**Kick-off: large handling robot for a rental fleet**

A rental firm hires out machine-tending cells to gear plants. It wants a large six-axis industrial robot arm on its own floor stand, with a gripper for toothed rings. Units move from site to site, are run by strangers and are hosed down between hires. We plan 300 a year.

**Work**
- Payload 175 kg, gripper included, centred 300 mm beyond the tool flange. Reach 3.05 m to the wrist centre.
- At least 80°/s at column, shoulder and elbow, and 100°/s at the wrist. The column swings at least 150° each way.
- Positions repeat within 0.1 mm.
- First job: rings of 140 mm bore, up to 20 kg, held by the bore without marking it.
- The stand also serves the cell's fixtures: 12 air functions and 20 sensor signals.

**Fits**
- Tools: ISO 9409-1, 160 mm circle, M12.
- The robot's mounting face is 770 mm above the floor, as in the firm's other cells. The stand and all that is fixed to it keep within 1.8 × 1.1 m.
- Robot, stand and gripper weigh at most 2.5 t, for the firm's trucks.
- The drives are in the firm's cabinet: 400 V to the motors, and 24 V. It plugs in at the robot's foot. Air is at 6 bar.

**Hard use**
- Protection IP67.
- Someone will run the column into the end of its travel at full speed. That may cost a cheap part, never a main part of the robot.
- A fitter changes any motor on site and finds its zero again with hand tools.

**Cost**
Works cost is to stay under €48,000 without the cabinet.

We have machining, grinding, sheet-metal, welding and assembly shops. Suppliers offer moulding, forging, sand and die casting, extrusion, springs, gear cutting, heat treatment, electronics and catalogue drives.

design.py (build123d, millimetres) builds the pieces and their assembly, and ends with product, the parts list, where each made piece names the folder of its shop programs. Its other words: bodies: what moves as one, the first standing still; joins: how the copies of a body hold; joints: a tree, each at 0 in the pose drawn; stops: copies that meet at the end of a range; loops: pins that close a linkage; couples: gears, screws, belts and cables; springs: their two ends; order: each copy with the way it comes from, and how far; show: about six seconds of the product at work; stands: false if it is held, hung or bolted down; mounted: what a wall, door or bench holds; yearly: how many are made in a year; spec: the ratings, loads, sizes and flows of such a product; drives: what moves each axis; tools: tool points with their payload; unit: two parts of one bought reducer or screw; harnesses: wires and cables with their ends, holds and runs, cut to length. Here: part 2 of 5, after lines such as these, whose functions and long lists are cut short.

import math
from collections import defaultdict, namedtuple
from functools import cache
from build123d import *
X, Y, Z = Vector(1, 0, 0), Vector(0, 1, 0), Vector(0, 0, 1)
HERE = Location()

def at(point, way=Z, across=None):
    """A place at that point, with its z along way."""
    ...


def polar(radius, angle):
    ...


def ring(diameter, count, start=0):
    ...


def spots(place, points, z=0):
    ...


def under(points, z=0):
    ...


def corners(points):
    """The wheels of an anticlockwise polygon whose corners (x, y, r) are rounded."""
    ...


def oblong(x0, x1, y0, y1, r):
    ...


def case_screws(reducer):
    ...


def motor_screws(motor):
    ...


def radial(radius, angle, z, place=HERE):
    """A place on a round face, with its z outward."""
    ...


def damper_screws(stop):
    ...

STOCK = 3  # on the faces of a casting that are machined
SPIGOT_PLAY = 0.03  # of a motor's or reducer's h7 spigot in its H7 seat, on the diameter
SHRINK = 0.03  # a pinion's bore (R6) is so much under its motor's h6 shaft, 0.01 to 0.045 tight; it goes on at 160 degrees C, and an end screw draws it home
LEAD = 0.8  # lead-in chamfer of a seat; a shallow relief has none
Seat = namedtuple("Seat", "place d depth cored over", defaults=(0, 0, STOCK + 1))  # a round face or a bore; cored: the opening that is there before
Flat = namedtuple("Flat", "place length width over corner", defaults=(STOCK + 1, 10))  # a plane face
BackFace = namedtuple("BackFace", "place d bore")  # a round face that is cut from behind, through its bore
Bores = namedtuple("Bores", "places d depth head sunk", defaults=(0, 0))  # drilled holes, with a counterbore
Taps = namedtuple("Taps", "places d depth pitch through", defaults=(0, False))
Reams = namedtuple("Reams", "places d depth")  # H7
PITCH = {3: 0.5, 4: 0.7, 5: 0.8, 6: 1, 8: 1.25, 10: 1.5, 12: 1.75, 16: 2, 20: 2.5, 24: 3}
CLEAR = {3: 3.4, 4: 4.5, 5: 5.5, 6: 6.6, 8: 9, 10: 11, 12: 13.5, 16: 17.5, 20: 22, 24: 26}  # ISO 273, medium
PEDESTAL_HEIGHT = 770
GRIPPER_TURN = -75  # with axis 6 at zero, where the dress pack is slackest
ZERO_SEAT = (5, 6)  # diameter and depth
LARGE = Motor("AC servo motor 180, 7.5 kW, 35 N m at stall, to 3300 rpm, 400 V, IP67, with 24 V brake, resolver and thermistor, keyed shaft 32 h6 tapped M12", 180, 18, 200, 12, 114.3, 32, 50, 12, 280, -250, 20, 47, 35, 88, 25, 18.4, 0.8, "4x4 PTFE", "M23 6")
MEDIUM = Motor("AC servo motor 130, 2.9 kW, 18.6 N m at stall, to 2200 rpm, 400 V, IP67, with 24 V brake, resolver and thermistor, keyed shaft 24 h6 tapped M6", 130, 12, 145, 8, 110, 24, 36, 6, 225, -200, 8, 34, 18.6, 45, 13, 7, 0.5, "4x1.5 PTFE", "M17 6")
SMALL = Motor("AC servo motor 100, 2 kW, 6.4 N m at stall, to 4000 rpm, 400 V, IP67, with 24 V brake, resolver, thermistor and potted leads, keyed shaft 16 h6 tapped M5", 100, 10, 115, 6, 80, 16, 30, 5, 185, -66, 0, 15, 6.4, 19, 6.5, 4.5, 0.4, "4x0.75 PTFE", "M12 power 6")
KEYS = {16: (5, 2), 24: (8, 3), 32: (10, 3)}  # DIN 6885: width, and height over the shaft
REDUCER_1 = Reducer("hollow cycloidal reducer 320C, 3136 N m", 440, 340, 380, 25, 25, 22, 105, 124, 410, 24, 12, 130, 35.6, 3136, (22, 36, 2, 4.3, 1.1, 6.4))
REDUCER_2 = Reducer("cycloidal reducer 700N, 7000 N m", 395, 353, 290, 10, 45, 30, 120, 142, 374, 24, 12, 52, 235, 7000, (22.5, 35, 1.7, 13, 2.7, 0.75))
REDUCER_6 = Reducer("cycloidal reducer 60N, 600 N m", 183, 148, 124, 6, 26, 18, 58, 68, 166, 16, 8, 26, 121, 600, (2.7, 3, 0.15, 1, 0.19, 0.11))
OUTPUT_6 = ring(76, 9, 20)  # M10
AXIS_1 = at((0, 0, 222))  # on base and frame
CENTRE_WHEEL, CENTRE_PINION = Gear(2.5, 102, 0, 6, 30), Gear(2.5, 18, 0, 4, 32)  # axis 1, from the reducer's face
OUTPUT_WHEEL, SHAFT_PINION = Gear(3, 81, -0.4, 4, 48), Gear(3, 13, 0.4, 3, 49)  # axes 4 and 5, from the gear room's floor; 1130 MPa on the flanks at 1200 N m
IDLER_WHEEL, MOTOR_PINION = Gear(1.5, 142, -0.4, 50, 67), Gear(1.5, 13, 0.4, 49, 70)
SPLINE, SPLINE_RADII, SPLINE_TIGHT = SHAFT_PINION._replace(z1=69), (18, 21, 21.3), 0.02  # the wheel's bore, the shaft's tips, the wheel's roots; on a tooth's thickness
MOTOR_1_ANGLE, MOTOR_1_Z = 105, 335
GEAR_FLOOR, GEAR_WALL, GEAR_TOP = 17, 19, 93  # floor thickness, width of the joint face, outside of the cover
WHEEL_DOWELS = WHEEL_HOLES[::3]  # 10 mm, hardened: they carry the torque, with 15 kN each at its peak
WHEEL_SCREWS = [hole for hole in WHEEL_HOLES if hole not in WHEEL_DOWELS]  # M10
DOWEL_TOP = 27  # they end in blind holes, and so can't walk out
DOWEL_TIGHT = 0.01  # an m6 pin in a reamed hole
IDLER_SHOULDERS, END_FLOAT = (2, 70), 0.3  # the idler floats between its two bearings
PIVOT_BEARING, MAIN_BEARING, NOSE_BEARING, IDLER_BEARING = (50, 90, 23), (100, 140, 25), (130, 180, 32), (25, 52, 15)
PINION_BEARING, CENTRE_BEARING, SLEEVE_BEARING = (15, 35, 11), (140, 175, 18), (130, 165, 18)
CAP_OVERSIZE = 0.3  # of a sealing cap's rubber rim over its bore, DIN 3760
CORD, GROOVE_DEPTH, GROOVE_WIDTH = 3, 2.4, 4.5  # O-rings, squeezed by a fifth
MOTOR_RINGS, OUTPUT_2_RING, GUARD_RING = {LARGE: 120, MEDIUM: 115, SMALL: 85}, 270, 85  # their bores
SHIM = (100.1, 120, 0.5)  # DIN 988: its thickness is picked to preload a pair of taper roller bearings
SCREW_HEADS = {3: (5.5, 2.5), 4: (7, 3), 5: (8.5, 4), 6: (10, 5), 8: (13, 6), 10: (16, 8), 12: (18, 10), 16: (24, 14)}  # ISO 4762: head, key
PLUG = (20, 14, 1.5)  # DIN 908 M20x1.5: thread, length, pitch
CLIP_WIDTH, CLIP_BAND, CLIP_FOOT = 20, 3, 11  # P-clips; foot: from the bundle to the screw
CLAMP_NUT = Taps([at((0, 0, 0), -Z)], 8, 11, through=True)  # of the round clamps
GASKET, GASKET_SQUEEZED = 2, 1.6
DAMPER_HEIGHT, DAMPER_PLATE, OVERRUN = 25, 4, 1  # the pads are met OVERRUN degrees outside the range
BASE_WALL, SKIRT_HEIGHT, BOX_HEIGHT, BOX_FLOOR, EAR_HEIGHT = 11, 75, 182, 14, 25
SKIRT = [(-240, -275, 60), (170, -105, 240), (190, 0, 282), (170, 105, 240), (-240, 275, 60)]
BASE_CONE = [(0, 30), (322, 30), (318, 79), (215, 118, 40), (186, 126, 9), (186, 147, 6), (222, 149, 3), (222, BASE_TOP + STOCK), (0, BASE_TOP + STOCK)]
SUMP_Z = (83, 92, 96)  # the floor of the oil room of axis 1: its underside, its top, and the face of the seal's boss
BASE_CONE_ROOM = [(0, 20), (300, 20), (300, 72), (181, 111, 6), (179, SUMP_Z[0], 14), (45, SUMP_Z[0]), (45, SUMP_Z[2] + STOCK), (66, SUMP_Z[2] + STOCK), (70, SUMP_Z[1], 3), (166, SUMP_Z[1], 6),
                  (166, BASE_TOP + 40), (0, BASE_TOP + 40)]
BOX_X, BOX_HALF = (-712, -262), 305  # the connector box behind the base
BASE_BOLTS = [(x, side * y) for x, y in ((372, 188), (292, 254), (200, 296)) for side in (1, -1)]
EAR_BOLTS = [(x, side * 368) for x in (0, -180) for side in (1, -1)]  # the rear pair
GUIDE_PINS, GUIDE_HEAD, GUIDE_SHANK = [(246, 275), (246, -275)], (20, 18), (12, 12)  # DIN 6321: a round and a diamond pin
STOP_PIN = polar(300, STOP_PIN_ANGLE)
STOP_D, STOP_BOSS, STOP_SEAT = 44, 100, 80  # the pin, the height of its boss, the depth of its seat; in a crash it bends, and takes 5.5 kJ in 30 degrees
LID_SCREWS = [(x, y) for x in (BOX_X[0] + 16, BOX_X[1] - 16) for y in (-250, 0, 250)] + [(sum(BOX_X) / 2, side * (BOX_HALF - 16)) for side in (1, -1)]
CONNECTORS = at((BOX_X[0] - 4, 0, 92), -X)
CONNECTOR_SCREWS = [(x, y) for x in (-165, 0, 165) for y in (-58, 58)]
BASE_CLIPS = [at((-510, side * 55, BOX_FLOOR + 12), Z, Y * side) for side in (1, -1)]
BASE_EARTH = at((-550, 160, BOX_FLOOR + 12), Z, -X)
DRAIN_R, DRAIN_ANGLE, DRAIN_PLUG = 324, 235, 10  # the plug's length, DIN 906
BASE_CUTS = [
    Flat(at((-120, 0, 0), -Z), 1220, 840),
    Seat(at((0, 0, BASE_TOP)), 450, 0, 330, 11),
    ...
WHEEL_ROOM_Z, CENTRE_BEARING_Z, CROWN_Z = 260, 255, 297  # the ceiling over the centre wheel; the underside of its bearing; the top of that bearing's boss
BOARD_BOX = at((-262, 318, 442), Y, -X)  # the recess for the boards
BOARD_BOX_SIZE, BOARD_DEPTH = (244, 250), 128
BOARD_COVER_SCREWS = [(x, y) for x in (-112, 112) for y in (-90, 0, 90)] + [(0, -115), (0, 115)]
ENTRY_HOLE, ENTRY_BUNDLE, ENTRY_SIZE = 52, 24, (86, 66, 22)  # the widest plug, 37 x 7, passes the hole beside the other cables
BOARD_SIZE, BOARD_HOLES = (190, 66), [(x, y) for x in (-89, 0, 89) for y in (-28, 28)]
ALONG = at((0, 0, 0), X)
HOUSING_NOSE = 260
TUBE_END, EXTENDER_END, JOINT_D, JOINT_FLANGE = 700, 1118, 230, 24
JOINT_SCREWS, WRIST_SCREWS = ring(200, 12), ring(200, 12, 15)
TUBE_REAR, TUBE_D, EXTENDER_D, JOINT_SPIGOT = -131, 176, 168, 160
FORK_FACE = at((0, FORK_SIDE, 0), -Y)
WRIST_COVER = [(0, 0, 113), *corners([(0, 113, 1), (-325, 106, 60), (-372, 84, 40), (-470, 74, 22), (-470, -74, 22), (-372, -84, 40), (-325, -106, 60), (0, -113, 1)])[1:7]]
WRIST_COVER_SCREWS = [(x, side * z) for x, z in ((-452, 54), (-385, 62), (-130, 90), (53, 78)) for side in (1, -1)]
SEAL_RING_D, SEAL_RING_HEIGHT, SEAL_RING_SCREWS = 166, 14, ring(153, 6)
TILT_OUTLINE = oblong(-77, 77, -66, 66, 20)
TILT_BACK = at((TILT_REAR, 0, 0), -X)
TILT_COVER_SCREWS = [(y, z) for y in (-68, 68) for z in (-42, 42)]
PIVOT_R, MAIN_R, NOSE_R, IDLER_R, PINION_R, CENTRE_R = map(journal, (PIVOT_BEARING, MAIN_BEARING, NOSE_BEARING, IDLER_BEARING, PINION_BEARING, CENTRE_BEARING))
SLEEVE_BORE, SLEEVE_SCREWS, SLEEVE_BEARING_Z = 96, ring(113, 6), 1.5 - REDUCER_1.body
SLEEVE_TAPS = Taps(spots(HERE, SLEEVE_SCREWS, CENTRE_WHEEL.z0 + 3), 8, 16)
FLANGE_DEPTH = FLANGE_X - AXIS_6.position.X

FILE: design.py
FLANGE_SEAT = REDUCER_6.output / 2
FLANGE_SECTION = [(0, 0), (FLANGE_SEAT, 0), (FLANGE_SEAT, -3), (63, -4), (69, -4), (70, 0), (88, 0), (100, 16), (100, FLANGE_DEPTH - 1), (99, FLANGE_DEPTH), (51, FLANGE_DEPTH), (50, FLANGE_DEPTH - 1), (50, FLANGE_DEPTH - 8), (0, FLANGE_DEPTH - 8)]
TOOL_HOLES = ring(160, 12, 90)  # ISO 9409-1-160-11-M12: the first is the dowel's
FLANGE_CUTS = [Bores(spots(HERE, OUTPUT_6, FLANGE_DEPTH - 8), CLEAR[10], 21, 17.5, 10.5), Taps(spots(HERE, TOOL_HOLES[1:], FLANGE_DEPTH), 12, 29, through=True), Reams(spots(HERE, TOOL_HOLES[:1], FLANGE_DEPTH), 12, 14),
               Reams([radial(100, -90 - GRIPPER_TURN, 21.5)], *ZERO_SEAT)]


def tip(gear):
    return gear.module * (gear.teeth / 2 + 1 + gear.shift)


def rim(gear):
    return [(tip(gear), gear.z0), (tip(gear), gear.z1)]


def with_run_out(gear, neck):
    """A pinion's teeth run out through the fillet of its neck."""
    return gear._replace(z0=gear.z0 - neck[3])


def pinion_cuts(keyway, outside, floor, top, screw, head=0, sunk=0):
    """A cross hole in which the keyway runs out, and the hole for the screw in the end of the motor's shaft."""
    run_out = keyway[2]
    return [Bores([at((outside, 0, run_out), X)], 2 * (floor - run_out) - 1, 12), Bores([at((0, 0, top))], CLEAR[screw], top - floor + 1, head, sunk)]


CENTRE_HUB = (CENTRE_BEARING_Z - AXIS_1.position.Z, CENTRE_BEARING_Z - AXIS_1.position.Z + CENTRE_BEARING[2])  # its journal
CENTRE_WHEEL_SECTION = [(48, 9), (65, 9), (65, 6), *rim(CENTRE_WHEEL), (74, CENTRE_WHEEL.z1), (74, CENTRE_HUB[0]), (CENTRE_R, CENTRE_HUB[0]), (CENTRE_R, CENTRE_HUB[1] - 1), (69, CENTRE_HUB[1]), (48, CENTRE_HUB[1])]
CENTRE_WHEEL_CUTS = [Bores(spots(HERE, SLEEVE_SCREWS, CENTRE_HUB[1]), CLEAR[8], 43, 14, 30)]
LARGE_BORE, MEDIUM_BORE = ((m.shaft - SHRINK) / 2 for m in (LARGE, MEDIUM))
PINION_DROP = MOTOR_1_Z - AXIS_1.position.Z
HANGING_PINION = CENTRE_PINION._replace(z0=PINION_DROP - CENTRE_PINION.z1, z1=PINION_DROP - CENTRE_PINION.z0)  # from its motor's face
CENTRE_PINION_SECTION = [(0, LARGE.shaft_length), (LARGE_BORE, LARGE.shaft_length), (LARGE_BORE, 7), (17, 6), (24, 6), (tip(CENTRE_PINION), 7), rim(HANGING_PINION)[1], (0, HANGING_PINION.z1)]
OUTPUT_WHEEL_SECTION = [(30, 6), (MAIN_R + 0.01, 6), (MAIN_R + 0.01, 3), (50.5, 2 + SHIM[2]), (56, 2 + SHIM[2]), (56, 4), *rim(OUTPUT_WHEEL), (30.5, OUTPUT_WHEEL.z1), (30, OUTPUT_WHEEL.z1 - 0.5)]
OUTPUT_WHEEL_CUTS = [Bores(spots(HERE, WHEEL_SCREWS, OUTPUT_WHEEL.z1), CLEAR[10], 43, 17.5, 25), Reams(under(WHEEL_DOWELS, 6), 10, DOWEL_TOP - 6),
                     Bores(spots(HERE, ring(168, 12, 15), OUTPUT_WHEEL.z1), 32, 45)]
PINION_SHAFT_SECTION = [(0, -13), (11.7, -13), (IDLER_R, -12), (IDLER_R, IDLER_SHOULDERS[0]), (15.5, IDLER_SHOULDERS[0]), (15.5, SHAFT_PINION.z0), *rim(SHAFT_PINION), (SPLINE_RADII[1], SHAFT_PINION.z1),
                        (SPLINE_RADII[1], SPLINE.z1 - 1), (20, SPLINE.z1), (15.5, SPLINE.z1), (15.5, IDLER_SHOULDERS[1]), (IDLER_R, IDLER_SHOULDERS[1]), (IDLER_R, 84), (11.7, 85), (0, 85)]
IDLER_WHEEL_SECTION = [(18.5, SHAFT_PINION.z1), (28, SHAFT_PINION.z1), (28, IDLER_WHEEL.z0), *rim(IDLER_WHEEL), (26, IDLER_WHEEL.z1), (26, SPLINE.z1), (SPLINE_RADII[0], SPLINE.z1), (SPLINE_RADII[0], 49.5)]
IDLER_WHEEL_CUTS = [Bores(spots(HERE, ring(144, 10, 18), IDLER_WHEEL.z1), 32, 18)]
SHAFT_END = MEDIUM.shaft_length - GEAR_FLOOR  # a motor's pinion stops on the end of its shaft
# The tip of the pinion of axes 4 and 5 runs in a roller bearing in the gear cover, which takes three quarters of the tooth force; the motor's shaft is left 19 N m of bending at the peak.
PINION_TIP = MOTOR_PINION.z1 + PINION_BEARING[2]
MOTOR_PINION_SECTION = [(0, SHAFT_END), (MEDIUM_BORE, SHAFT_END), (MEDIUM_BORE, -10), (13, -11), (19, -11), (20, -10), (20, 21), (13.5, 27.5), (tip(MOTOR_PINION), 27.5), rim(MOTOR_PINION)[1],
                        (PINION_R, MOTOR_PINION.z1), (PINION_R, PINION_TIP - 0.8), (7, PINION_TIP), (0, PINION_TIP)]
CENTRE_PINION_NECK, MOTOR_PINION_NECK = (36, 63, HANGING_PINION.z0, 3), (16.6, 34, MOTOR_PINION.z0, 3)  # where hob and wheel run out: diameter, from, to, fillet
CENTRE_PINION_KEYWAY, MOTOR_PINION_KEYWAY = (LARGE.shaft, 6, LARGE.shaft_length - 6), (MEDIUM.shaft, -11, SHAFT_END - 5)  # shaft, from, to
END_SCREWS = {LARGE: (50, 80), MEDIUM: (75, PINION_TIP + GEAR_FLOOR), SMALL: (25, 46)}  # length, and the seat of the head from the motor's face
CENTRE_PINION_CUTS = pinion_cuts(CENTRE_PINION_KEYWAY, tip(CENTRE_PINION), LARGE.shaft_length, HANGING_PINION.z1, LARGE.end_screw, 20, HANGING_PINION.z1 - END_SCREWS[LARGE][1])
MOTOR_PINION_CUTS = pinion_cuts(MOTOR_PINION_KEYWAY, 20, SHAFT_END, PINION_TIP, MEDIUM.end_screw)

# ---- Forearm: the turned end of the tube, and what is cast
NOSE_BEARING_X = HOUSING_NOSE - 55
TUBE_TURNED = [(49, TUBE_REAR), (MAIN_R, TUBE_REAR + 1), (MAIN_R, -98), (53, -92), (53, 170), (64, 196), (NOSE_R, 200), (NOSE_R, NOSE_BEARING_X + NOSE_BEARING[2]), (72, NOSE_BEARING_X + NOSE_BEARING[2]),
               (75, 243), (75, HOUSING_NOSE + 2), (99, HOUSING_NOSE + 2)]
TUBE_STOCK = [(0, TUBE_REAR - STOCK - 1), (55, TUBE_REAR - STOCK), (56, 168), (68, 194), (68, 232), (78, 238), (78, 258), (99, 259)]
TUBE_CAST = [(99, 284, 4), (TUBE_D / 2, 292, 10), (TUBE_D / 2, TUBE_END - JOINT_FLANGE - 4), (JOINT_D / 2, TUBE_END - JOINT_FLANGE - 2), (JOINT_D / 2, TUBE_END + STOCK)]
TUBE_ROOM = [(0, -200), (28, -200), (28, -100), (40, -60), (40, 200), (50, 270), (77, 320), (77, 650), (68, 680), (68, 770), (0, 770)]
TUBE_WINDOW = [(420, 0, 34), (520, 0, 34)]  # under the channel
TUBE_FACE, EXTENDER_BACK, EXTENDER_FACE = at((TUBE_END, 0, 0), X), at((TUBE_END, 0, 0), -X), at((EXTENDER_END, 0, 0), X)
CHANNEL_X, CHANNEL_WIDTH, CHANNEL_Y, CHANNEL_LEG, CHANNEL_SHEET = (318, 1062), 96, -119, 40, 2  # the sheet cover along the forearm
CHANNEL = at((0, CHANNEL_Y, 0), Y)
CHANNEL_BEND, CHANNEL_NOTCH, CHANNEL_WAIST = 4, (656, 746), 78  # the legs are notched for the flange
CHANNEL_SCREWS = [(350, 0), (565, -24), (565, 24), (625, -24), (625, 24), (930, 0)]
CHANNEL_TAPS = [at((x, CHANNEL_Y + CHANNEL_SHEET, z), -Y) for x, z in CHANNEL_SCREWS]
TUBE_CUTS = [
    Seat(TUBE_FACE, JOINT_D + 10, 0, 136, 6), Seat(TUBE_FACE, JOINT_SPIGOT, 7, 136),
    Bores(spots(TUBE_FACE, JOINT_SCREWS), CLEAR[12], JOINT_FLANGE + 1), Taps(spots(at((TUBE_REAR, 0, 0), -X), WHEEL_SCREWS), 10, 26), Taps(CHANNEL_TAPS[:-1], 6, 12),
    Reams(spots(at((TUBE_REAR, 0, 0), -X), WHEEL_DOWELS), 10, 19), Reams([radial(99, 0, HOUSING_NOSE + 12, ALONG)], *ZERO_SEAT)]
EXTENDER_CAST = [(0, TUBE_END - STOCK - 2), (JOINT_D / 2, TUBE_END - STOCK), (JOINT_D / 2, TUBE_END + 32, 4), (EXTENDER_D / 2, TUBE_END + 42, 10), (EXTENDER_D / 2, EXTENDER_END - JOINT_FLANGE - 4),
                 (JOINT_D / 2, EXTENDER_END - JOINT_FLANGE - 2), (JOINT_D / 2, EXTENDER_END + STOCK), (0, EXTENDER_END + STOCK + 2)]
EXTENDER_ROOM = [(0, 640), (68, 640), (68, 725), (75, 750), (75, 1070), (68, 1095), (68, 1180), (0, 1180)]
DRESS_EXIT, DRESS_GROMMET = at((890, 90, 0), Y), (24, 40, 14)  # on the left: the dress pack leaves here; bundle, hole, length
EXTENDER_CLIP = at((1012, 0, 96), Z, X)
EXTENDER_CUTS = [
    *(seat for end in (EXTENDER_BACK, EXTENDER_FACE) for seat in (Seat(end, JOINT_D + 10, 0, 136, 6), Seat(end, JOINT_SPIGOT, 7, 136))),
    Taps(spots(EXTENDER_BACK, JOINT_SCREWS), 12, 24), Bores(spots(EXTENDER_FACE, WRIST_SCREWS), CLEAR[12], JOINT_FLANGE + 1), Taps([CHANNEL_TAPS[-1], EXTENDER_CLIP], 6, 12),
    Bores([DRESS_EXIT], DRESS_GROMMET[1], 20)]
CENTRING_RING_SECTION = [(70, -6.9), (79.2, -6.9), (79.94, -6), (79.94, 6), (79.2, 6.9), (70, 6.9)]

# ---- Sheet covers and the bracket behind axis 4
SHEET, PANEL, VALVE_THICKNESS = 3, 4, 6  # a plate that is tapped is as thick as its screws
LID = oblong(BOX_X[0] + 4, BOX_X[1] - 4, 4 - BOX_HALF, BOX_HALF - 4, 31)
CONNECTOR_PLATE = oblong(-178, 178, -70, 70, 10)
POWER_SOCKET, POWER_CUTOUT, POWER_SCREWS = (88, 0), (112, 36), [(x, y) for x in (-65, 65) for y in (-16, 16)]  # heavy-duty housing, size 24B
ROUND_SOCKETS, ROUND_CUTOUT, ROUND_SCREWS = [(-5, 0), (-70, 0)], 23, [(-13, -13), (13, 13)]  # M23: signals, dress pack
AIR_FITTINGS, AIR_THREAD = [(-125, -20), (-125, 20)], (16, 1)
BOARD_COVER = oblong(-BOARD_BOX_SIZE[0] / 2, BOARD_BOX_SIZE[0] / 2, -BOARD_BOX_SIZE[1] / 2, BOARD_BOX_SIZE[1] / 2, 24)
BOARD_THICKNESS, STANDOFF = 1.6, 10
BRACKET_WIDTH, BRACKET_FOOT, BRACKET_SHELF, BRACKET_HEIGHT = 92, -86, -13, 44
BRACKET_CLIPS = [at((BRACKET_SHELF, side * 35, 30), X, Y * side) for side in (1, -1)]

# ---- Pedestal, in the product's frame
TOP_THICKNESS, FOOT_THICKNESS, GUSSET_THICKNESS = 50 - STOCK, 25, 10  # the top is machined by itself, and screwed onto the welded frame
TOP_PLATE = corners([(-235, -615, 8), (235, -615, 8), (442, -405, 8), (442, 860, 8), (-442, 860, 8), (-442, -405, 8)])
LEG, BEAM_HEIGHT, TUBE_WALL, TUBE_CORNER = 140, 100, 6, 4
LEGS = [(0, -410), (340, 710), (-340, 710)]
# Ten M16 screws hold it from below, through lugs inside the beams; a shim on each lug is peeled to take up what the welding has warped
LUG, LUG_LENGTH, LUG_SHIM = 40, 90, (17, 40, 2)
LUGS = [(side * x, y) for side in (1, -1) for x, y in ((50, LEGS[0][1] + (LEG + LUG) / 2), *((LEGS[1][0] - (LEG + LUG) / 2, y) for y in (-140, 90, 320, 520)))]
LUG_CUTS = [Bores([at((0, 0, LUG_LENGTH))], CLEAR[20], LUG_LENGTH + 1)]  # wide, for the welding's scatter
BEAM_Z = PEDESTAL_HEIGHT - TOP_THICKNESS - LUG_SHIM[2] - BEAM_HEIGHT / 2
LEG_LENGTH = BEAM_Z - BEAM_HEIGHT / 2 - FOOT_THICKNESS
BEAM_CORNER, MITRE = 175, 22.5
BEAMS = {  # length on the centre line, and the mitre at each end
    "front": (2 * (LEGS[1][0] - BEAM_CORNER), MITRE, MITRE), "corner": (BEAM_CORNER * math.sqrt(2), MITRE, MITRE),
    "side": (LEGS[1][1] + LEG / 2 - LEGS[0][1] - BEAM_CORNER, MITRE, 0), "rear": (2 * LEGS[1][0] - LEG, 0, 0), "leg": (LEG_LENGTH, 0, 0)}
FOOT = oblong(-150, 150, -165, 165, 6)
ANCHORS = [(x, y) for x in (-115, 115) for y in (-120, 0, 120)]
KNEE = (300, 420)  # along the beam and down the leg
GUSSET = corners([(0, 0, 1), (KNEE[0], 0, 1), (KNEE[0], 12, 1), (12, KNEE[1], 1), (0, KNEE[1], 1)])
KNEE_STRIP = oblong(-240, 240, -50, 50, 2)
VALVE_PLATE_AT = at((0, -554, 425), -Y)
VALVE_PLATE, VALVE_SLOT = oblong(-305, 305, -237, 237, 4), oblong(234, 252, -123, -34, 6)
VALVE_SCREWS, SPACER_D = [(-132, 215), (132, 215)], 25
SPACER_LENGTH = LEGS[0][1] - LEG / 2 - VALVE_PLATE_AT.position.Y
MANIFOLDS, MANIFOLD_SCREWS = [(-182, 106), (133, 106)], [(-80, 0), (80, 0)]
IO_BLOCKS, IO_SCREWS = [(x, -82) for x in (-240, -123, -39, 27, 111, 196)], [(0, -56), (0, 56)]
IO_PORTS = [(0, y) for y in (-39, -13, 13, 39)]

# ---- Gripper, from the tool flange's face
ADAPTER, ADAPTER_THICKNESS = oblong(-120, 110, -165, 125, 20), 20
ADAPTER_SCREWS = [TOOL_HOLES[k] for k in (1, 2, 4, 5, 7, 8, 10, 11)]
ADAPTER_CUTS = [Seat(at((0, 0, 0), -Z), 100, 7, 60, 0.5), Reams(under(TOOL_HOLES[:1]), 12, 21), Bores(under(ADAPTER_SCREWS), CLEAR[12], 21),
                Taps([at((-120, 97, ADAPTER_THICKNESS / 2), -X)], 6, 12)]
PILOT_SECTION = [(30, -7.8), (49.2, -7.8), (49.98, -7), (49.98, 6.2), (49.2, 7), (30, 7)]
BOX_SECTION, BOX_Z, BOX_END = (200, 250, 10), -30, 290
CHUCK = at((178, -BOX_SECTION[0] / 2, -36), -Y)
CHUCK_D, CHUCK_HEIGHT, CHUCK_SCREWS = 156, 78, ring(126, 3, 85)
JAW_ANGLES, JAW_R, JAW_STROKE, JAW_TOP = (25, 145, 265), 52, 8, 92  # stroke each way
FINGER_SPIGOT, FINGER_PAD = (16, 3), (6, 52)  # it is centred in its jaw; the sleeve that touches the work lies between these heights
FINGER_SECTION = [(5.5, -FINGER_SPIGOT[1]), (7.5, -FINGER_SPIGOT[1]), (7.98, -2.5), (7.98, 0), (16, 0), (16, FINGER_PAD[0]), (14.04, FINGER_PAD[0]), (14.04, FINGER_PAD[1]), (13.5, FINGER_PAD[1] + 2),
                  (13.5, 72), (11.5, 76), (8.75, 76), (8.75, 45), (5.5, 45)]
FINGER_SLEEVE_SECTION = [(14.5, FINGER_PAD[0]), (18, FINGER_PAD[0]), (18, FINGER_PAD[1] - 6), (15.5, FINGER_PAD[1]), (14, FINGER_PAD[1]), (14, FINGER_PAD[0] + 1)]
UNDERSIDE = at((165, 0, BOX_Z - BOX_SECTION[1] / 2), -Z)
POSTS, POST, POST_LENGTH = [(88, 62), (88, -62)], 50, 112
PUSHER_SECTION = [(92, 0), (134, 0), (135, 1), (135, 29), (134, 30), (92, 30)]
MANDREL_SECTION = [(6.75, 0), (35, 0), (35, 95), (24, 120), (13, 120), (13, 75.5), (6.75, 75.5)]
TOOL_VALVES = at((195, 0, BOX_Z + BOX_SECTION[1] / 2))
TOOL_CLIP = at((36, -BOX_SECTION[0] / 2, 70), -Y, -X)
GRIPPER_CUTS = [
    Taps(spots(CHUCK, CHUCK_SCREWS), 8, 11, through=True), Bores([UNDERSIDE], CLEAR[12], 11),
    Taps(spots(TOOL_VALVES, MANIFOLD_SCREWS), 5, 11, through=True), Taps([TOOL_CLIP, *(at((x, -BOX_SECTION[0] / 2, 74), -Y) for x in (140, 268))], 6, 11, through=True)]
POST_CUTS = [Taps([at((0, 0, POST_LENGTH))], 10, 24)]
PUSHER_CUTS = [Bores(spots(HERE, POSTS, 30), CLEAR[10], 31, 22, 12.5)]
SPACER_CUTS = [Taps([at((0, 0, 0))], 8, 18)]
TOP_MIDDLE = (0, (TOP_PLATE[0][1] + TOP_PLATE[3][1]) / 2)
TOP_DRAINS = [(side * x, y) for x, y in ((110, -300), (220, 0), (220, 200), (220, 580)) for side in (1, -1)]  # they drain the base, and hold the plate for milling
TOP_PLATE_HOLES = [Bores(spots(HERE, TOP_DRAINS, TOP_THICKNESS + STOCK), d, depth) for d, depth in ((25, 12), (CLEAR[6], TOP_THICKNESS + STOCK + 1))]
TOP_PLATE_CUTS = [
    Flat(at((*TOP_MIDDLE, TOP_THICKNESS), Z, Y), 1481, 890, STOCK),
    Taps(spots(Rot(0, 0, -90), BASE_BOLTS + EAR_BOLTS, TOP_THICKNESS), 24, TOP_THICKNESS + 1, through=True), Taps(spots(HERE, LUGS, TOP_THICKNESS), 16, TOP_THICKNESS + 1, through=True),
    Reams(spots(Rot(0, 0, -90), GUIDE_PINS, TOP_THICKNESS), GUIDE_SHANK[0], GUIDE_SHANK[1] + 1)]

# ---- Blanks that are cut from plate: holes are (diameter, centres)
Blank = namedtuple("Blank", "outline thickness holes windows", defaults=((), ()))
LID_BLANK = Blank(LID, SHEET, [(CLEAR[6], LID_SCREWS)])
CONNECTOR_BLANK = Blank(CONNECTOR_PLATE, PANEL, [(CLEAR[6], CONNECTOR_SCREWS), (ROUND_CUTOUT, ROUND_SOCKETS)],
                        [oblong(POWER_SOCKET[0] - POWER_CUTOUT[0] / 2, POWER_SOCKET[0] + POWER_CUTOUT[0] / 2, -POWER_CUTOUT[1] / 2, POWER_CUTOUT[1] / 2, 3)])
SOCKET_SCREWS = spots(Pos(*POWER_SOCKET), POWER_SCREWS, PANEL) + [screw for socket in spots(HERE, ROUND_SOCKETS) for screw in spots(socket, ROUND_SCREWS, PANEL)]
CONNECTOR_CUTS = [Taps(SOCKET_SCREWS, 4, PANEL + 1, through=True), Taps(spots(HERE, AIR_FITTINGS, PANEL), AIR_THREAD[0], PANEL + 1, AIR_THREAD[1], True)]
KEYPAD_AT, KEYPAD_SCREWS, BUTTON_PITCH = (0, -70), [(-70, 0), (70, 0)], 22  # it frees the brakes by hand
KEYPAD_TAPS = Taps(under(KEYPAD_SCREWS), 4, 11)
BOARD_COVER_BLANK = Blank(BOARD_COVER, SHEET, [(CLEAR[6], BOARD_COVER_SCREWS), (26, [KEYPAD_AT]), (CLEAR[4], [(x, KEYPAD_AT[1]) for x, _ in KEYPAD_SCREWS])])
GASKET_BLANK = Blank(BOARD_COVER, GASKET, [(CLEAR[6], BOARD_COVER_SCREWS)], [[(x, y, r - 19) for x, y, r in BOARD_COVER]])
LID_GASKET_BLANK = Blank(LID, GASKET, [(CLEAR[6], LID_SCREWS)], [[(x, y, r - 23) for x, y, r in LID]])
CONNECTOR_GASKET_BLANK = Blank(CONNECTOR_PLATE, GASKET, [(CLEAR[6], CONNECTOR_SCREWS)], [oblong(-157, 157, -47, 47, 12)])
WRIST_GASKET_BLANK = Blank(WRIST_COVER, GASKET, [(CLEAR[6], WRIST_COVER_SCREWS)], [[(0, 0, SEAL_RING_D / 2 + 2), (-325, 50, 25), (-412, 18, 20), (-412, -18, 20), (-325, -50, 25)]])
TILT_GASKET_BLANK = Blank(TILT_OUTLINE, GASKET, [(CLEAR[5], TILT_COVER_SCREWS)], [oblong(-55, 55, -55, 55, 14)])
BASE_LID, CONNECTOR_PANEL, WRIST_LID, TILT_LID = (face * Pos(0, 0, GASKET_SQUEEZED) for face in (Pos(0, 0, BOX_HEIGHT), CONNECTORS, FORK_FACE, TILT_BACK))
BOARD_LID = BOARD_BOX * Pos(0, 0, GASKET_SQUEEZED)
KEYPAD = BOARD_LID * Pos(*KEYPAD_AT, SHEET)
BOARD_BLANK = Blank(oblong(-BOARD_SIZE[0] / 2, BOARD_SIZE[0] / 2, -BOARD_SIZE[1] / 2, BOARD_SIZE[1] / 2, 2), BOARD_THICKNESS, [(3.2, BOARD_HOLES)])
BRACKET_CUTS = [Bores(BRACKET_CLIPS, CLEAR[6], SHEET + 1)]
TOP_BLANK = Blank(TOP_PLATE, TOP_THICKNESS + STOCK)
FOOT_BLANK = Blank(FOOT, FOOT_THICKNESS, [(25, ANCHORS)])
GUSSET_BLANK, KNEE_BLANK = Blank(GUSSET, GUSSET_THICKNESS), Blank(KNEE_STRIP, GUSSET_THICKNESS)
VALVE_BLANK = Blank(VALVE_PLATE, VALVE_THICKNESS, [(CLEAR[8], VALVE_SCREWS)], [VALVE_SLOT])
FITTING_SCREWS = [screw for units, screws in ((MANIFOLDS, MANIFOLD_SCREWS), (IO_BLOCKS, IO_SCREWS)) for unit in spots(HERE, units) for screw in spots(unit, screws, VALVE_THICKNESS)]
VALVE_PLATE_CUTS = [Taps(FITTING_SCREWS, 5, VALVE_THICKNESS + 1, through=True)]
ADAPTER_BLANK = Blank(ADAPTER, ADAPTER_THICKNESS, [(60, [(0, 0)])])
JAW_TAPS = Taps([at((JAW_R, 0, JAW_TOP - FINGER_SPIGOT[1] - 0.5))], 10, 15)


# ---- Shapes that the pieces are built from


def belt(wheels, inset=0):
    """The outline of a belt laid anticlockwise round wheels (x, y, r); a negative r bends it inward."""
    wheels = [(x, y, r - inset) for x, y, r in wheels]
    after = wheels[1:] + wheels[:1]
    ways = [math.atan2(v - y, u - x) - math.acos((r - s) / math.hypot(u - x, v - y)) for (x, y, r), (u, v, s) in zip(wheels, after)]
    on = lambda wheel, way: Vector(wheel[0] + wheel[2] * math.cos(way), wheel[1] + wheel[2] * math.sin(way))
    edges = []
    for k, wheel in enumerate(wheels):
        turn = (ways[k] - ways[k - 1]) % math.copysign(math.tau, wheel[2])
        edges.append(Edge.make_three_point_arc(*(on(wheel, ways[k - 1] + turn * part) for part in (0, 0.5, 1))))
        edges.append(Edge.make_line(on(wheel, ways[k]), on(after[k], ways[k])))
    return Wire(edges)


def pad(wheels, z0, z1, edge=0, foot=0, draft=0, inset=0, place=HERE):
    """An outline drawn from z0 to z1 with draft; its edges are rounded by edge at z1 and by foot at z0."""
    first = Pos(0, 0, z0) * belt(wheels, inset)
    if draft:
        solid = Solid.make_loft([first, Pos(0, 0, z1) * belt(wheels, inset + abs(z1 - z0) * math.tan(math.radians(draft)))], ruled=True)
    else:
        solid = Solid.extrude(Face(first), (0, 0, z1 - z0))
    for radius, z in ((edge, z1), (foot, z0)):
        if radius:
            solid = solid.fillet(radius, [e for e in solid.edges() if all(abs((e @ t).Z - z) < 0.001 for t in (0, 1))])
    return place * solid


def slab(wheels, y0, y1, **how):
    """A pad of an outline (x, z) that is seen from the side."""
    return pad(wheels, -y0, -y1, place=Plane.XZ.location, **how)


def section(points):
    """A face in the XZ plane through points (r, z); a third number rounds that corner."""
    ends = []
    for before, point, after in zip(points[-1:] + points[:-1], points, points[1:] + points[:1]):
        corner = Vector(point[0], 0, point[1])
        if len(point) == 2:
            ends.append((corner,))
            continue
        back, on = ((Vector(p[0], 0, p[1]) - corner).normalized() for p in (before, after))
        half = math.acos(back.dot(on)) / 2
        leg, rise = point[2] / math.tan(half), point[2] / math.sin(half) - point[2]
        ends.append((corner + back * leg, corner + (back + on).normalized() * rise, corner + on * leg))
    arcs = [Edge.make_three_point_arc(*end) for end in ends if len(end) == 3]
    return Face(Wire(arcs + [Edge.make_line(a[-1], b[0]) for a, b in zip(ends, ends[1:] + ends[:1])]))


def turned(points, place=HERE):
    return place * Solid.revolve(section(points), 360, Axis.Z)

def rod(d, z0, z1, place=HERE, bore=0):
    return turned([(bore / 2, z0), (d / 2, z0), (d / 2, z1), (bore / 2, z1)], place)


def boss(place, d, length, top=0, draft=6, edge=2):
    """A cast boss, d across at its face, that reaches back into the wall."""
    return turned([(0, -length), (d / 2 + (length + top) * math.tan(math.radians(draft)), -length), (d / 2, top, edge), (0, top)], place)


def lofted(rows, outline, inset=0, place=HERE, count=16):
    """A smooth solid along z through rows (z, sizes); outline gives the wheels of a section from its sizes."""
    rates = [[(v - u) / (b[0] - a[0]) for u, v in zip(a, b)] for a, b in zip(rows, rows[1:])]
    slopes = [rates[0], *([2 * p * q / (p + q) if p * q > 0 else 0 for p, q in zip(a, b)] for a, b in zip(rates, rates[1:])), rates[-1]]
    wires = []
    for step in range(count):
        z = rows[0][0] + (rows[-1][0] - rows[0][0]) * step / (count - 1)
        k = max(i for i, row in enumerate(rows[:-1]) if row[0] <= z)
        span = rows[k + 1][0] - rows[k][0]
        t = (z - rows[k][0]) / span
        row = [(1 - t) ** 2 * ((1 + 2 * t) * a + t * span * p) + t * t * ((3 - 2 * t) * b + (t - 1) * span * q) for a, b, p, q in zip(rows[k], rows[k + 1], slopes[k], slopes[k + 1])]
        wires.append(Pos(0, 0, z) * belt(outline(*row[1:]), inset))
    return place * Solid.make_loft(wires)


def abutments(stop, y0, y1, place=HERE):
    """Two blocks that follow the joint's arc behind its pads."""
    face = [Vector(stop.radius + end * (stop.length / 2 + 2), stop.striker / 2 + DAMPER_HEIGHT) for end in (-1, 1)]
    block = face + [corner.rotate(Axis.Z, stop.sweep) for corner in face[::-1]]
    return [pad(corners([(p.X, side * p.Y, 2) for p in block[::side]]), -y0, -y1, edge=1, place=place * Plane.XZ.location * Rot(0, 0, angle)) for angle, side in zip(stop.angles, (1, -1))]


def drill_point(d, depth):
    return [(d / 2, -depth), (0, -depth - 0.3 * d * (d <= 25))]  # larger drills have a flat end


def cutters(feature):
    """What a machined feature takes away."""
    f = feature
    if isinstance(f, Seat):
        r = f.d / 2
        mouth = [(r, -LEAD), (r + LEAD, 0), (r + LEAD, f.over)] if f.depth > STOCK else [(r, f.over)]
        return [turned([(0, -f.depth), (r, -f.depth), *mouth, (0, f.over)], f.place)]
    if isinstance(f, Flat):
        return [pad(oblong(-f.length / 2, f.length / 2, -f.width / 2, f.width / 2, f.corner), 0, f.over, place=f.place)]
    if isinstance(f, BackFace):
        return [rod(f.d, 0, STOCK + 1, f.place)]
    if isinstance(f, Taps):
        pitch = f.pitch or PITCH[f.d]
        floor = [(0, -f.depth)] if f.through else [((f.d - pitch) / 2, -f.depth), *drill_point(f.d - pitch, f.depth + 2 * pitch)]
        points = [(f.d / 2, 0.5), (f.d / 2, -f.depth), *floor]
    elif isinstance(f, Reams):
        points = [(f.d / 2, 0.5), *drill_point(f.d, f.depth + 1)]
    else:
        points = [*([(f.head / 2, 0.5), (f.head / 2, -f.sunk), (f.d / 2, -f.sunk)] if f.head else [(f.d / 2, 0.5)]), *drill_point(f.d, f.depth)]
    return [turned([(0, 0.5), *points], place) for place in f.places]


def machine(features):
    """Cuts faces, then seats, then holes into the part that is being built."""
    for turn in range(3):
        if tools := [tool for f in features if turn == (2 if hasattr(f, "places") else bool(getattr(f, "depth", 0))) for tool in cutters(f)]:
            add(tools, mode=Mode.SUBTRACT, clean=False)


# ---- Bought parts


def make_screw(d, length):
    head, key = SCREW_HEADS[d]
    with BuildPart() as screw:
        add(turned([(0, -length), (d / 2, -length), (d / 2, 0), (head / 2, 0), (head / 2, d), (0, d)]))
        with BuildSketch(Plane.XY.offset(d)):
            RegularPolygon(key / 2, 6, major_radius=False)
        extrude(amount=-0.55 * d, mode=Mode.SUBTRACT)
    return screw.part


def make_hexagon(flats, height, d, length=0, bore_depth=0):
    """A hexagon bolt, nut or standoff: the hexagon stands on z = 0."""
    with BuildPart() as hexagon:
        with BuildSketch():
            RegularPolygon(flats / 2, 6, major_radius=False)
        extrude(amount=height)
        if length:
            add(rod(d, -length, 0))
        if bore_depth:
            add(rod(d, height - bore_depth, height), mode=Mode.SUBTRACT)
    return hexagon.part


def make_ring(bore, d, width):
    """A washer, bush or spacer."""
    with BuildPart() as washer:
        add(rod(d, 0, width, bore=bore))
    return washer.part


def make_dowel(d, length):
    with BuildPart() as dowel:
        add(rod(d + DOWEL_TIGHT, 0, length))
        chamfer(dowel.edges().filter_by(GeomType.CIRCLE), d / 10)
    return dowel.part


def make_seal(bore, d, width):
    with BuildPart() as seal:
        add(turned([(bore / 2 + 1, 0), (d / 2, 0), (d / 2, width), (d / 2 - 2, width), (d / 2 - 2, 2), (bore / 2 + 3, 2), (bore / 2 + 3, width - 1), (bore / 2, width - 1), (bore / 2, width - 3)]))
    return seal.part


def face_groove(bore):
    """For an O-ring of that bore, in a face at z = 0."""
    return rod(bore + 2 * GROOVE_WIDTH, -GROOVE_DEPTH, 0, bore=bore)


def make_o_ring(bore, cord=CORD):
    with BuildPart() as o_ring:
        Torus((bore + cord) / 2, cord / 2)
    return o_ring.part


def make_outer_ring(bore, d, width):
    depth = (d - bore) / 2
    with BuildPart() as outer:
        add(rod(d, 0, width, bore=d - 0.7 * depth))
        add(rod(d - 0.4 * depth, 0.2 * width - 0.02, 0.8 * width + 0.02), mode=Mode.SUBTRACT)  # raceway
    return outer.part


def make_inner_ring(bore, d, width):
    depth = (d - bore) / 2
    with BuildPart() as inner:
        add(rod(bore + 0.6 * depth, 0, width, bore=bore))
        add(rod(d - 0.4 * depth - 0.04, 0.2 * width, 0.8 * width, bore=bore))  # the rollers in their cage as one ring
    return inner.part


def motor_walls(m):
    """Where the winding room ends, and where the rear cover begins."""
    return -round(0.62 * m.length), -round(0.62 * m.length) - 16


def motor_outline(m, inset=0):
    half = m.side / 2 - 3 - inset
    cut = (m.circle / 2 - m.screw - inset) * math.sqrt(2) - half  # the corners are cut back for the screws
    return corners([(x, y, 4) for x, y in ((half, -cut), (half, cut), (cut, half), (-cut, half), (-half, cut), (-half, -cut), (-cut, -half), (cut, -half))])


def motor_sockets(m):
    """The mouths of the power, the resolver and the brake socket; on the small motor, where its leads come out."""
    return [at((m.side / 2 - 1 + m.socket_out, side * m.socket_gap / 2, m.socket_z + row * m.socket_gap), X) for side, row in ((1, 0), (-1, 0), (-1, 0.75))]


def socket_shells(m):
    return [rod(round(size * m.socket_gap), -m.socket_out - 7, 0, mouth) for size, mouth in zip((0.58, 0.58, 0.4), motor_sockets(m))]


def make_motor_housing(m):
    room_end, rear = motor_walls(m)
    with BuildPart() as housing:
        add(pad(oblong(-m.side / 2, m.side / 2, -m.side / 2, m.side / 2, m.side / 8), 0, -m.flange))
        add(pad(motor_outline(m), -m.flange, rear))
        add(rod(m.spigot - SPIGOT_PLAY, 0, 4))
        if m.socket_z > rear:
            add(socket_shells(m))
        add(rod(0.82 * m.side, room_end, -m.flange - 4), mode=Mode.SUBTRACT)
        add(rod(2 * m.shaft + 4, rear + 2, -m.flange + 10), mode=Mode.SUBTRACT)  # bearing seats
        add([rod(m.shaft + 0.1, rear, 4), face_groove(MOTOR_RINGS[m])], mode=Mode.SUBTRACT)
        machine([Bores(spots(HERE, motor_screws(m)), CLEAR[m.screw], m.flange)])
    return housing.part


def make_motor_stator(m):
    with BuildPart() as stator:
        add(rod(0.82 * m.side, motor_walls(m)[0] + 16, -m.flange - 20, bore=m.side / 2 + 1.5))
        add(rod(0.76 * m.side, motor_walls(m)[0] + 3, -m.flange - 7, bore=0.56 * m.side))  # winding heads
    return stator.part


def shaft_tap(m):
    return Taps([at((0, 0, m.shaft_length))], m.end_screw, 2 * m.end_screw + 4)


def make_motor_rotor(m):
    width, height = KEYS[m.shaft]
    with BuildPart() as rotor:
        add(rod(m.shaft, -m.length + 8, m.shaft_length))
        chamfer(rotor.edges().sort_by(Axis.Z)[-1], 1)
        add(rod(m.shaft + 8, motor_walls(m)[0] + 0.05, -m.flange - 4.05))  # shoulders for the bearings
        add(rod(m.side / 2, motor_walls(m)[0] + 16, -m.flange - 20))  # magnets
        with Locations((m.shaft / 2, 0, m.shaft_length / 2 + 1)):
            Box(2 * height, width, m.shaft_length - 14)  # key
        machine([shaft_tap(m)])
    return rotor.part


def make_motor_bearing(m):
    return make_ring(m.shaft + 0.04, 2 * m.shaft + 4, 14)


def make_motor_brake(m):
    rear = motor_walls(m)[1]
    with BuildPart() as brake:
        add(rod(0.72 * m.side, -m.length + 26, rear, bore=m.shaft + 1))
        add(rod(m.side, rear - 10, rear - 5, bore=0.6 * m.side), mode=Mode.SUBTRACT)  # round the friction disc
    return brake.part


def make_motor_resolver(m):
    with BuildPart() as resolver:
        add(rod(m.shaft + 30, -m.length + 9, -m.length + 26, bore=m.shaft + 0.6))
    return resolver.part


def make_motor_cover(m):
    rear = motor_walls(m)[1]
    with BuildPart() as cover:
        add(pad(motor_outline(m, 2), rear, -m.length, edge=3))
        if m.socket_z < rear:
            add(socket_shells(m))
        add(pad(motor_outline(m, 6), rear, -m.length + 4), mode=Mode.SUBTRACT)
    return cover.part


def reducer_inside(r):
    """The bore of the case, the section of a main bearing, the ends of the room for the discs, and the circle of the cranks."""
    race = round(r.d / 26)
    return r.spigot - 2 * race, race, -r.front - race - round(r.d / 40), -r.body + race + 3, round(0.5 * r.spigot) + 0.7 * max(r.input - 52, 0)


def carrier_posts(r, play):
    bore, race, top, bottom, _ = reducer_inside(r)
    near, far = max(r.input / 2 + 12, bore / 5), bore / 2 - race - 3
    post = corners([(*polar(near, -12), 3), (*polar(far, -26), 4), (far, 0, 4), (*polar(far, 26), 4), (*polar(near, 12), 3)])
    return [pad(post, bottom, top, inset=-play, place=Rot(0, 0, angle)) for angle in (60, 180, 300)]


def case_ring(r):
    """The bore and the height of the O-ring on a reducer's spigot."""
    return r.spigot - 5, 8 - r.nose if r is REDUCER_2 else -r.nose - r.flange - 8


def make_reducer_case(r):
    bore, race, top, bottom, _ = reducer_inside(r)
    with BuildPart() as case:
        add(rod(r.spigot - SPIGOT_PLAY, -r.body, -r.front, bore=bore))
        add(rod(r.d, -r.nose - r.flange, -r.nose, bore=bore))
        add(rod(bore + 2, bottom, top, bore=bore - race))  # the ring of pins
        add(rod(r.spigot + 1, -GROOVE_WIDTH / 2, GROOVE_WIDTH / 2, Pos(0, 0, case_ring(r)[1]), bore=r.spigot - 2 * GROOVE_DEPTH), mode=Mode.SUBTRACT)
        machine([Bores(spots(HERE, case_screws(r), -r.nose), CLEAR[r.screw], r.flange)])
    return case.part


def make_reducer_bearing(r):
    bore, race, *_ = reducer_inside(r)
    return make_ring(bore - 2 * race, bore, race)


def make_reducer_carrier(r, holes, hollow=False):
    bore, race, top, bottom, cranks = reducer_inside(r)
    with BuildPart() as carrier:
        add(rod(r.output - SPIGOT_PLAY, -r.front + 0.5, 0))
        add(rod(bore - 1, top + race + 0.05, -r.front + 0.5))
        add([rod(bore - 2 * race - 0.06, *ends) for ends in ((top, top + race + 1), (-r.body, bottom))])
        add(rod(bore - 1, -r.body, bottom - race - 0.05))
        add(carrier_posts(r, 0))
        add([rod(2 * race, -r.body, top + race / 2, place) for place in spots(HERE, ring(cranks, 3))], mode=Mode.SUBTRACT)
        if hollow:  # with the seat of the sleeve's bearing
            add([rod(r.input + 6, -r.body, 0), rod(SLEEVE_BEARING[1] - 12, -r.body, bottom), rod(SLEEVE_BEARING[1], SLEEVE_BEARING_Z, bottom)], mode=Mode.SUBTRACT)
        else:
            add(rod(r.input + 0.06, -r.body, top), mode=Mode.SUBTRACT)
        if r is REDUCER_2:
            add(face_groove(OUTPUT_2_RING), mode=Mode.SUBTRACT)
        machine([holes])
    return carrier.part


def make_reducer_disc(r):
    bore, race, top, bottom, cranks = reducer_inside(r)
    with BuildPart() as disc:
        add(rod(bore - race - 0.5, bottom, (top + bottom) / 2 - 1, bore=r.input + 6))  # without its lobes
        add(carrier_posts(r, race / 6), mode=Mode.SUBTRACT)
        add([rod(2 * race, bottom, top, place) for place in spots(HERE, ring(cranks, 3))], mode=Mode.SUBTRACT)
    return disc.part


def sun_diameter(r):
    return r.input + 8 if r is REDUCER_1 else 0.72 * r.input


def make_reducer_crank(r):
    _, race, top, _, cranks = reducer_inside(r)
    with BuildPart() as crank:
        add(rod(2 * race, -r.length, top + race / 2))
        add(rod(cranks - sun_diameter(r) - 0.5, -r.length + 1, -r.body - 2))  # its spur wheel, at the pitch circle
    return crank.part


def make_input_gear(r, m, gap):
    """The reducer's sun gear, bored and keyed to order for the motor's shaft; in the motor's frame."""
    width, height = KEYS[m.shaft]
    with BuildPart() as gear:
        add(rod(r.input, 6, m.shaft_length + 5))
        add(rod(sun_diameter(r), m.shaft_length, gap + r.length - r.body - 1))
        add([rod(m.shaft - SHRINK, 6, m.shaft_length), rod(CLEAR[m.end_screw], 6, 100), rod(SCREW_HEADS[m.end_screw][0] + 2, END_SCREWS[m][1], 100)], mode=Mode.SUBTRACT)
        with Locations((m.shaft / 2, 0, m.shaft_length / 2)):
            Box(2 * height + 0.6, width, m.shaft_length, mode=Mode.SUBTRACT)
    return gear.part


def make_input_sleeve():
    r = REDUCER_1
    with BuildPart() as sleeve:
        add(rod(r.input - 0.04, -r.length, CENTRE_WHEEL.z0 + 3, bore=SLEEVE_BORE))
        add(rod(sun_diameter(r), -r.length, -r.body - 0.05, bore=SLEEVE_BORE))
        add(rod(r.input + 4, 0, 3, Pos(0, 0, SLEEVE_BEARING_Z + SLEEVE_BEARING[2] + 0.05), bore=SLEEVE_BORE))  # this collar stands on its bearing
        machine([SLEEVE_TAPS])
    return sleeve.part


def make_oil_plug():
    d, length, _ = PLUG
    with BuildPart() as plug:
        add([rod(d, -length, 0), rod(d + 5, 0, 4)])
        with BuildSketch(Plane.XY.offset(4)):
            RegularPolygon(5, 6, major_radius=False)
        extrude(amount=-7.5, mode=Mode.SUBTRACT)
    return plug.part


def make_drain_plug():
    with BuildPart() as plug:
        add(rod(PLUG[0], -DRAIN_PLUG, 0))
        with BuildSketch():
            RegularPolygon(5, 6, major_radius=False)
        extrude(amount=-5, mode=Mode.SUBTRACT)
    return plug.part


def clip_eye(d):
    """The middle of a clip's loop, from its screw."""
    return Pos(-d / 2 - CLIP_FOOT, 0, d / 2 + CLIP_BAND)


def make_clip(d):
    eye = clip_eye(d).position
    with BuildPart() as clip:
        with BuildSketch(Plane.XZ):
            Polygon((eye.X, 0), (9, 0), (9, CLIP_BAND), (eye.X, CLIP_BAND), align=None)
            with Locations((eye.X, eye.Z)):
                Circle(d / 2 + CLIP_BAND - 0.2)
                Circle(d / 2, mode=Mode.SUBTRACT)
        extrude(amount=CLIP_WIDTH / 2, both=True)
        add(rod(CLEAR[6], 0, CLIP_BAND), mode=Mode.SUBTRACT)
    return clip.part


def clamp_eye(d):
    """The middle of a round clamp, from the face of its nut."""
    return Pos(0, 0, CLAMP_NUT.depth + CLIP_BAND + d / 2)


def make_clamp(d):
    nut = make_hexagon(13, CLAMP_NUT.depth + 2, CLAMP_NUT.d)
    with BuildPart() as clamp:
        add([nut, rod(d + 2 * CLIP_BAND - 0.4, -CLIP_WIDTH / 2, CLIP_WIDTH / 2, clamp_eye(d) * Rot(90, 0, 0), bore=d)])
        machine([CLAMP_NUT])
    return clamp.part


def make_damper(stop):
    with BuildPart() as damper:
        add(pad(oblong(-stop.length / 2, stop.length / 2, -stop.width / 2, stop.width / 2, 3), 0, DAMPER_HEIGHT, edge=2))
        machine([Bores(spots(HERE, damper_screws(stop), DAMPER_HEIGHT), CLEAR[6], DAMPER_HEIGHT + 1, 11, DAMPER_HEIGHT - DAMPER_PLATE)])
    return damper.part


def make_guide_pin(diamond=False):
    r, height = GUIDE_HEAD[0] / 2 - 0.01, GUIDE_HEAD[1]
    with BuildPart() as pin:
        add(turned([(0, 0), (r, 0), (r, height - 6), (r - 1.6, height), (0, height)]))
        if diamond:  # it is free along y, toward the round pin
            add(pad(corners([(12, 0, 1), (0, 9, 1), (-12, 0, 1), (0, -9, 1)]), 0, height), mode=Mode.INTERSECT)
        add(rod(GUIDE_SHANK[0] + 2 * DOWEL_TIGHT, -GUIDE_SHANK[1], 0))  # n6
    return pin.part


def make_end_cap():
    d = PIVOT_BEARING[1] + CAP_OVERSIZE
    with BuildPart() as cap:
        add(turned([(d / 2 - 3, 0), (d / 2, 0), (d / 2, 8, 1), (4, 8), (3, 6), (0, 6), (0, 4), (5, 4), (6, 6), (d / 2 - 3, 6)]))
    return cap.part


# ---- Castings. A skin is the outside as cast, with its stock; a room is what the cores leave hollow, with their prints.


@cache
def base_skin():
    with BuildPart() as skin:
        add(pad(SKIRT, -STOCK, SKIRT_HEIGHT, edge=9, draft=2))
        add(turned(BASE_CONE))
        add(pad(oblong(*BOX_X, -BOX_HALF, BOX_HALF, 35), -STOCK, BOX_HEIGHT + STOCK, draft=1.2))
        add(pad(oblong(-180, 180, -72, 72, 12), -14, 0, place=CONNECTORS))
        add([pad(oblong(x - 45, x + 45, min(y * 0.8, y * 1.1), max(y * 0.8, y * 1.1), 30), -STOCK, EAR_HEIGHT + 2, edge=3, draft=3) for x, y in EAR_BOLTS])
        add(turned([(0, -STOCK), (64, -STOCK), (61, STOP_BOSS - 12, 10), (36, STOP_BOSS + STOCK, 3), (0, STOP_BOSS + STOCK)], Pos(*STOP_PIN)))
        add(pad(oblong(300, 400, -45, 45, 14), 60, SKIRT_HEIGHT + 14, edge=4, draft=15))  # for the rating plate
        add(boss(at((256, 50, 108)), 22, 16, draft=12))
        add(pad(oblong(196, DRAIN_R, -20, 20, 5), 70, 114, edge=3, draft=2, place=Rot(0, 0, DRAIN_ANGLE)))
    return skin.part


@cache
def base_room():
    with BuildPart() as room:
        add(pad(SKIRT, -40, SKIRT_HEIGHT - BASE_WALL, edge=8, draft=2, inset=BASE_WALL))
        add(turned(BASE_CONE_ROOM))
        add(pad(oblong(148, 300, -16, 16, 8), 120, 79, edge=6, place=Rot(0, 0, DRAIN_ANGLE)) - rod(340, SUMP_Z[1] - 2, 130), mode=Mode.SUBTRACT)  # under the drain
        add([rod(58, -STOCK, 120, place) for place in spots(HERE, BASE_BOLTS + GUIDE_PINS)], mode=Mode.SUBTRACT)
        add(rod(100, -STOCK, 120, Pos(*STOP_PIN)), mode=Mode.SUBTRACT)
        add(rod(STOP_D - 8, -30, STOP_BOSS + 30, Pos(*STOP_PIN)))
        box = oblong(*BOX_X, -BOX_HALF, BOX_HALF, 35)
        add(pad(box, BOX_FLOOR - 4, BOX_HEIGHT - 18, edge=6, foot=6, draft=1.2, inset=BASE_WALL - 1))
        add(pad(box, 100, BOX_HEIGHT + 40, inset=27))
        add(pad(oblong(-95, 95, BOX_FLOOR - 5, 62, 14), -320, -200, place=ALONG))  # the harness's way to the middle; it also drains the box
        add(pad(oblong(-150, 150, -45, 45, 12), -40, 30, place=CONNECTORS))
        add([boss(clip, 24, 20) for clip in (*BASE_CLIPS, BASE_EARTH)], mode=Mode.SUBTRACT)
    return room.part


def make_base():
    with BuildPart() as base:
        add(base_skin())
        add(base_room(), mode=Mode.SUBTRACT)
        machine(BASE_CUTS)
    return base.part


def entry_outline():
    return oblong(-ENTRY_SIZE[0] / 2, ENTRY_SIZE[0] / 2, -ENTRY_SIZE[1] / 2, ENTRY_SIZE[1] / 2, 6)
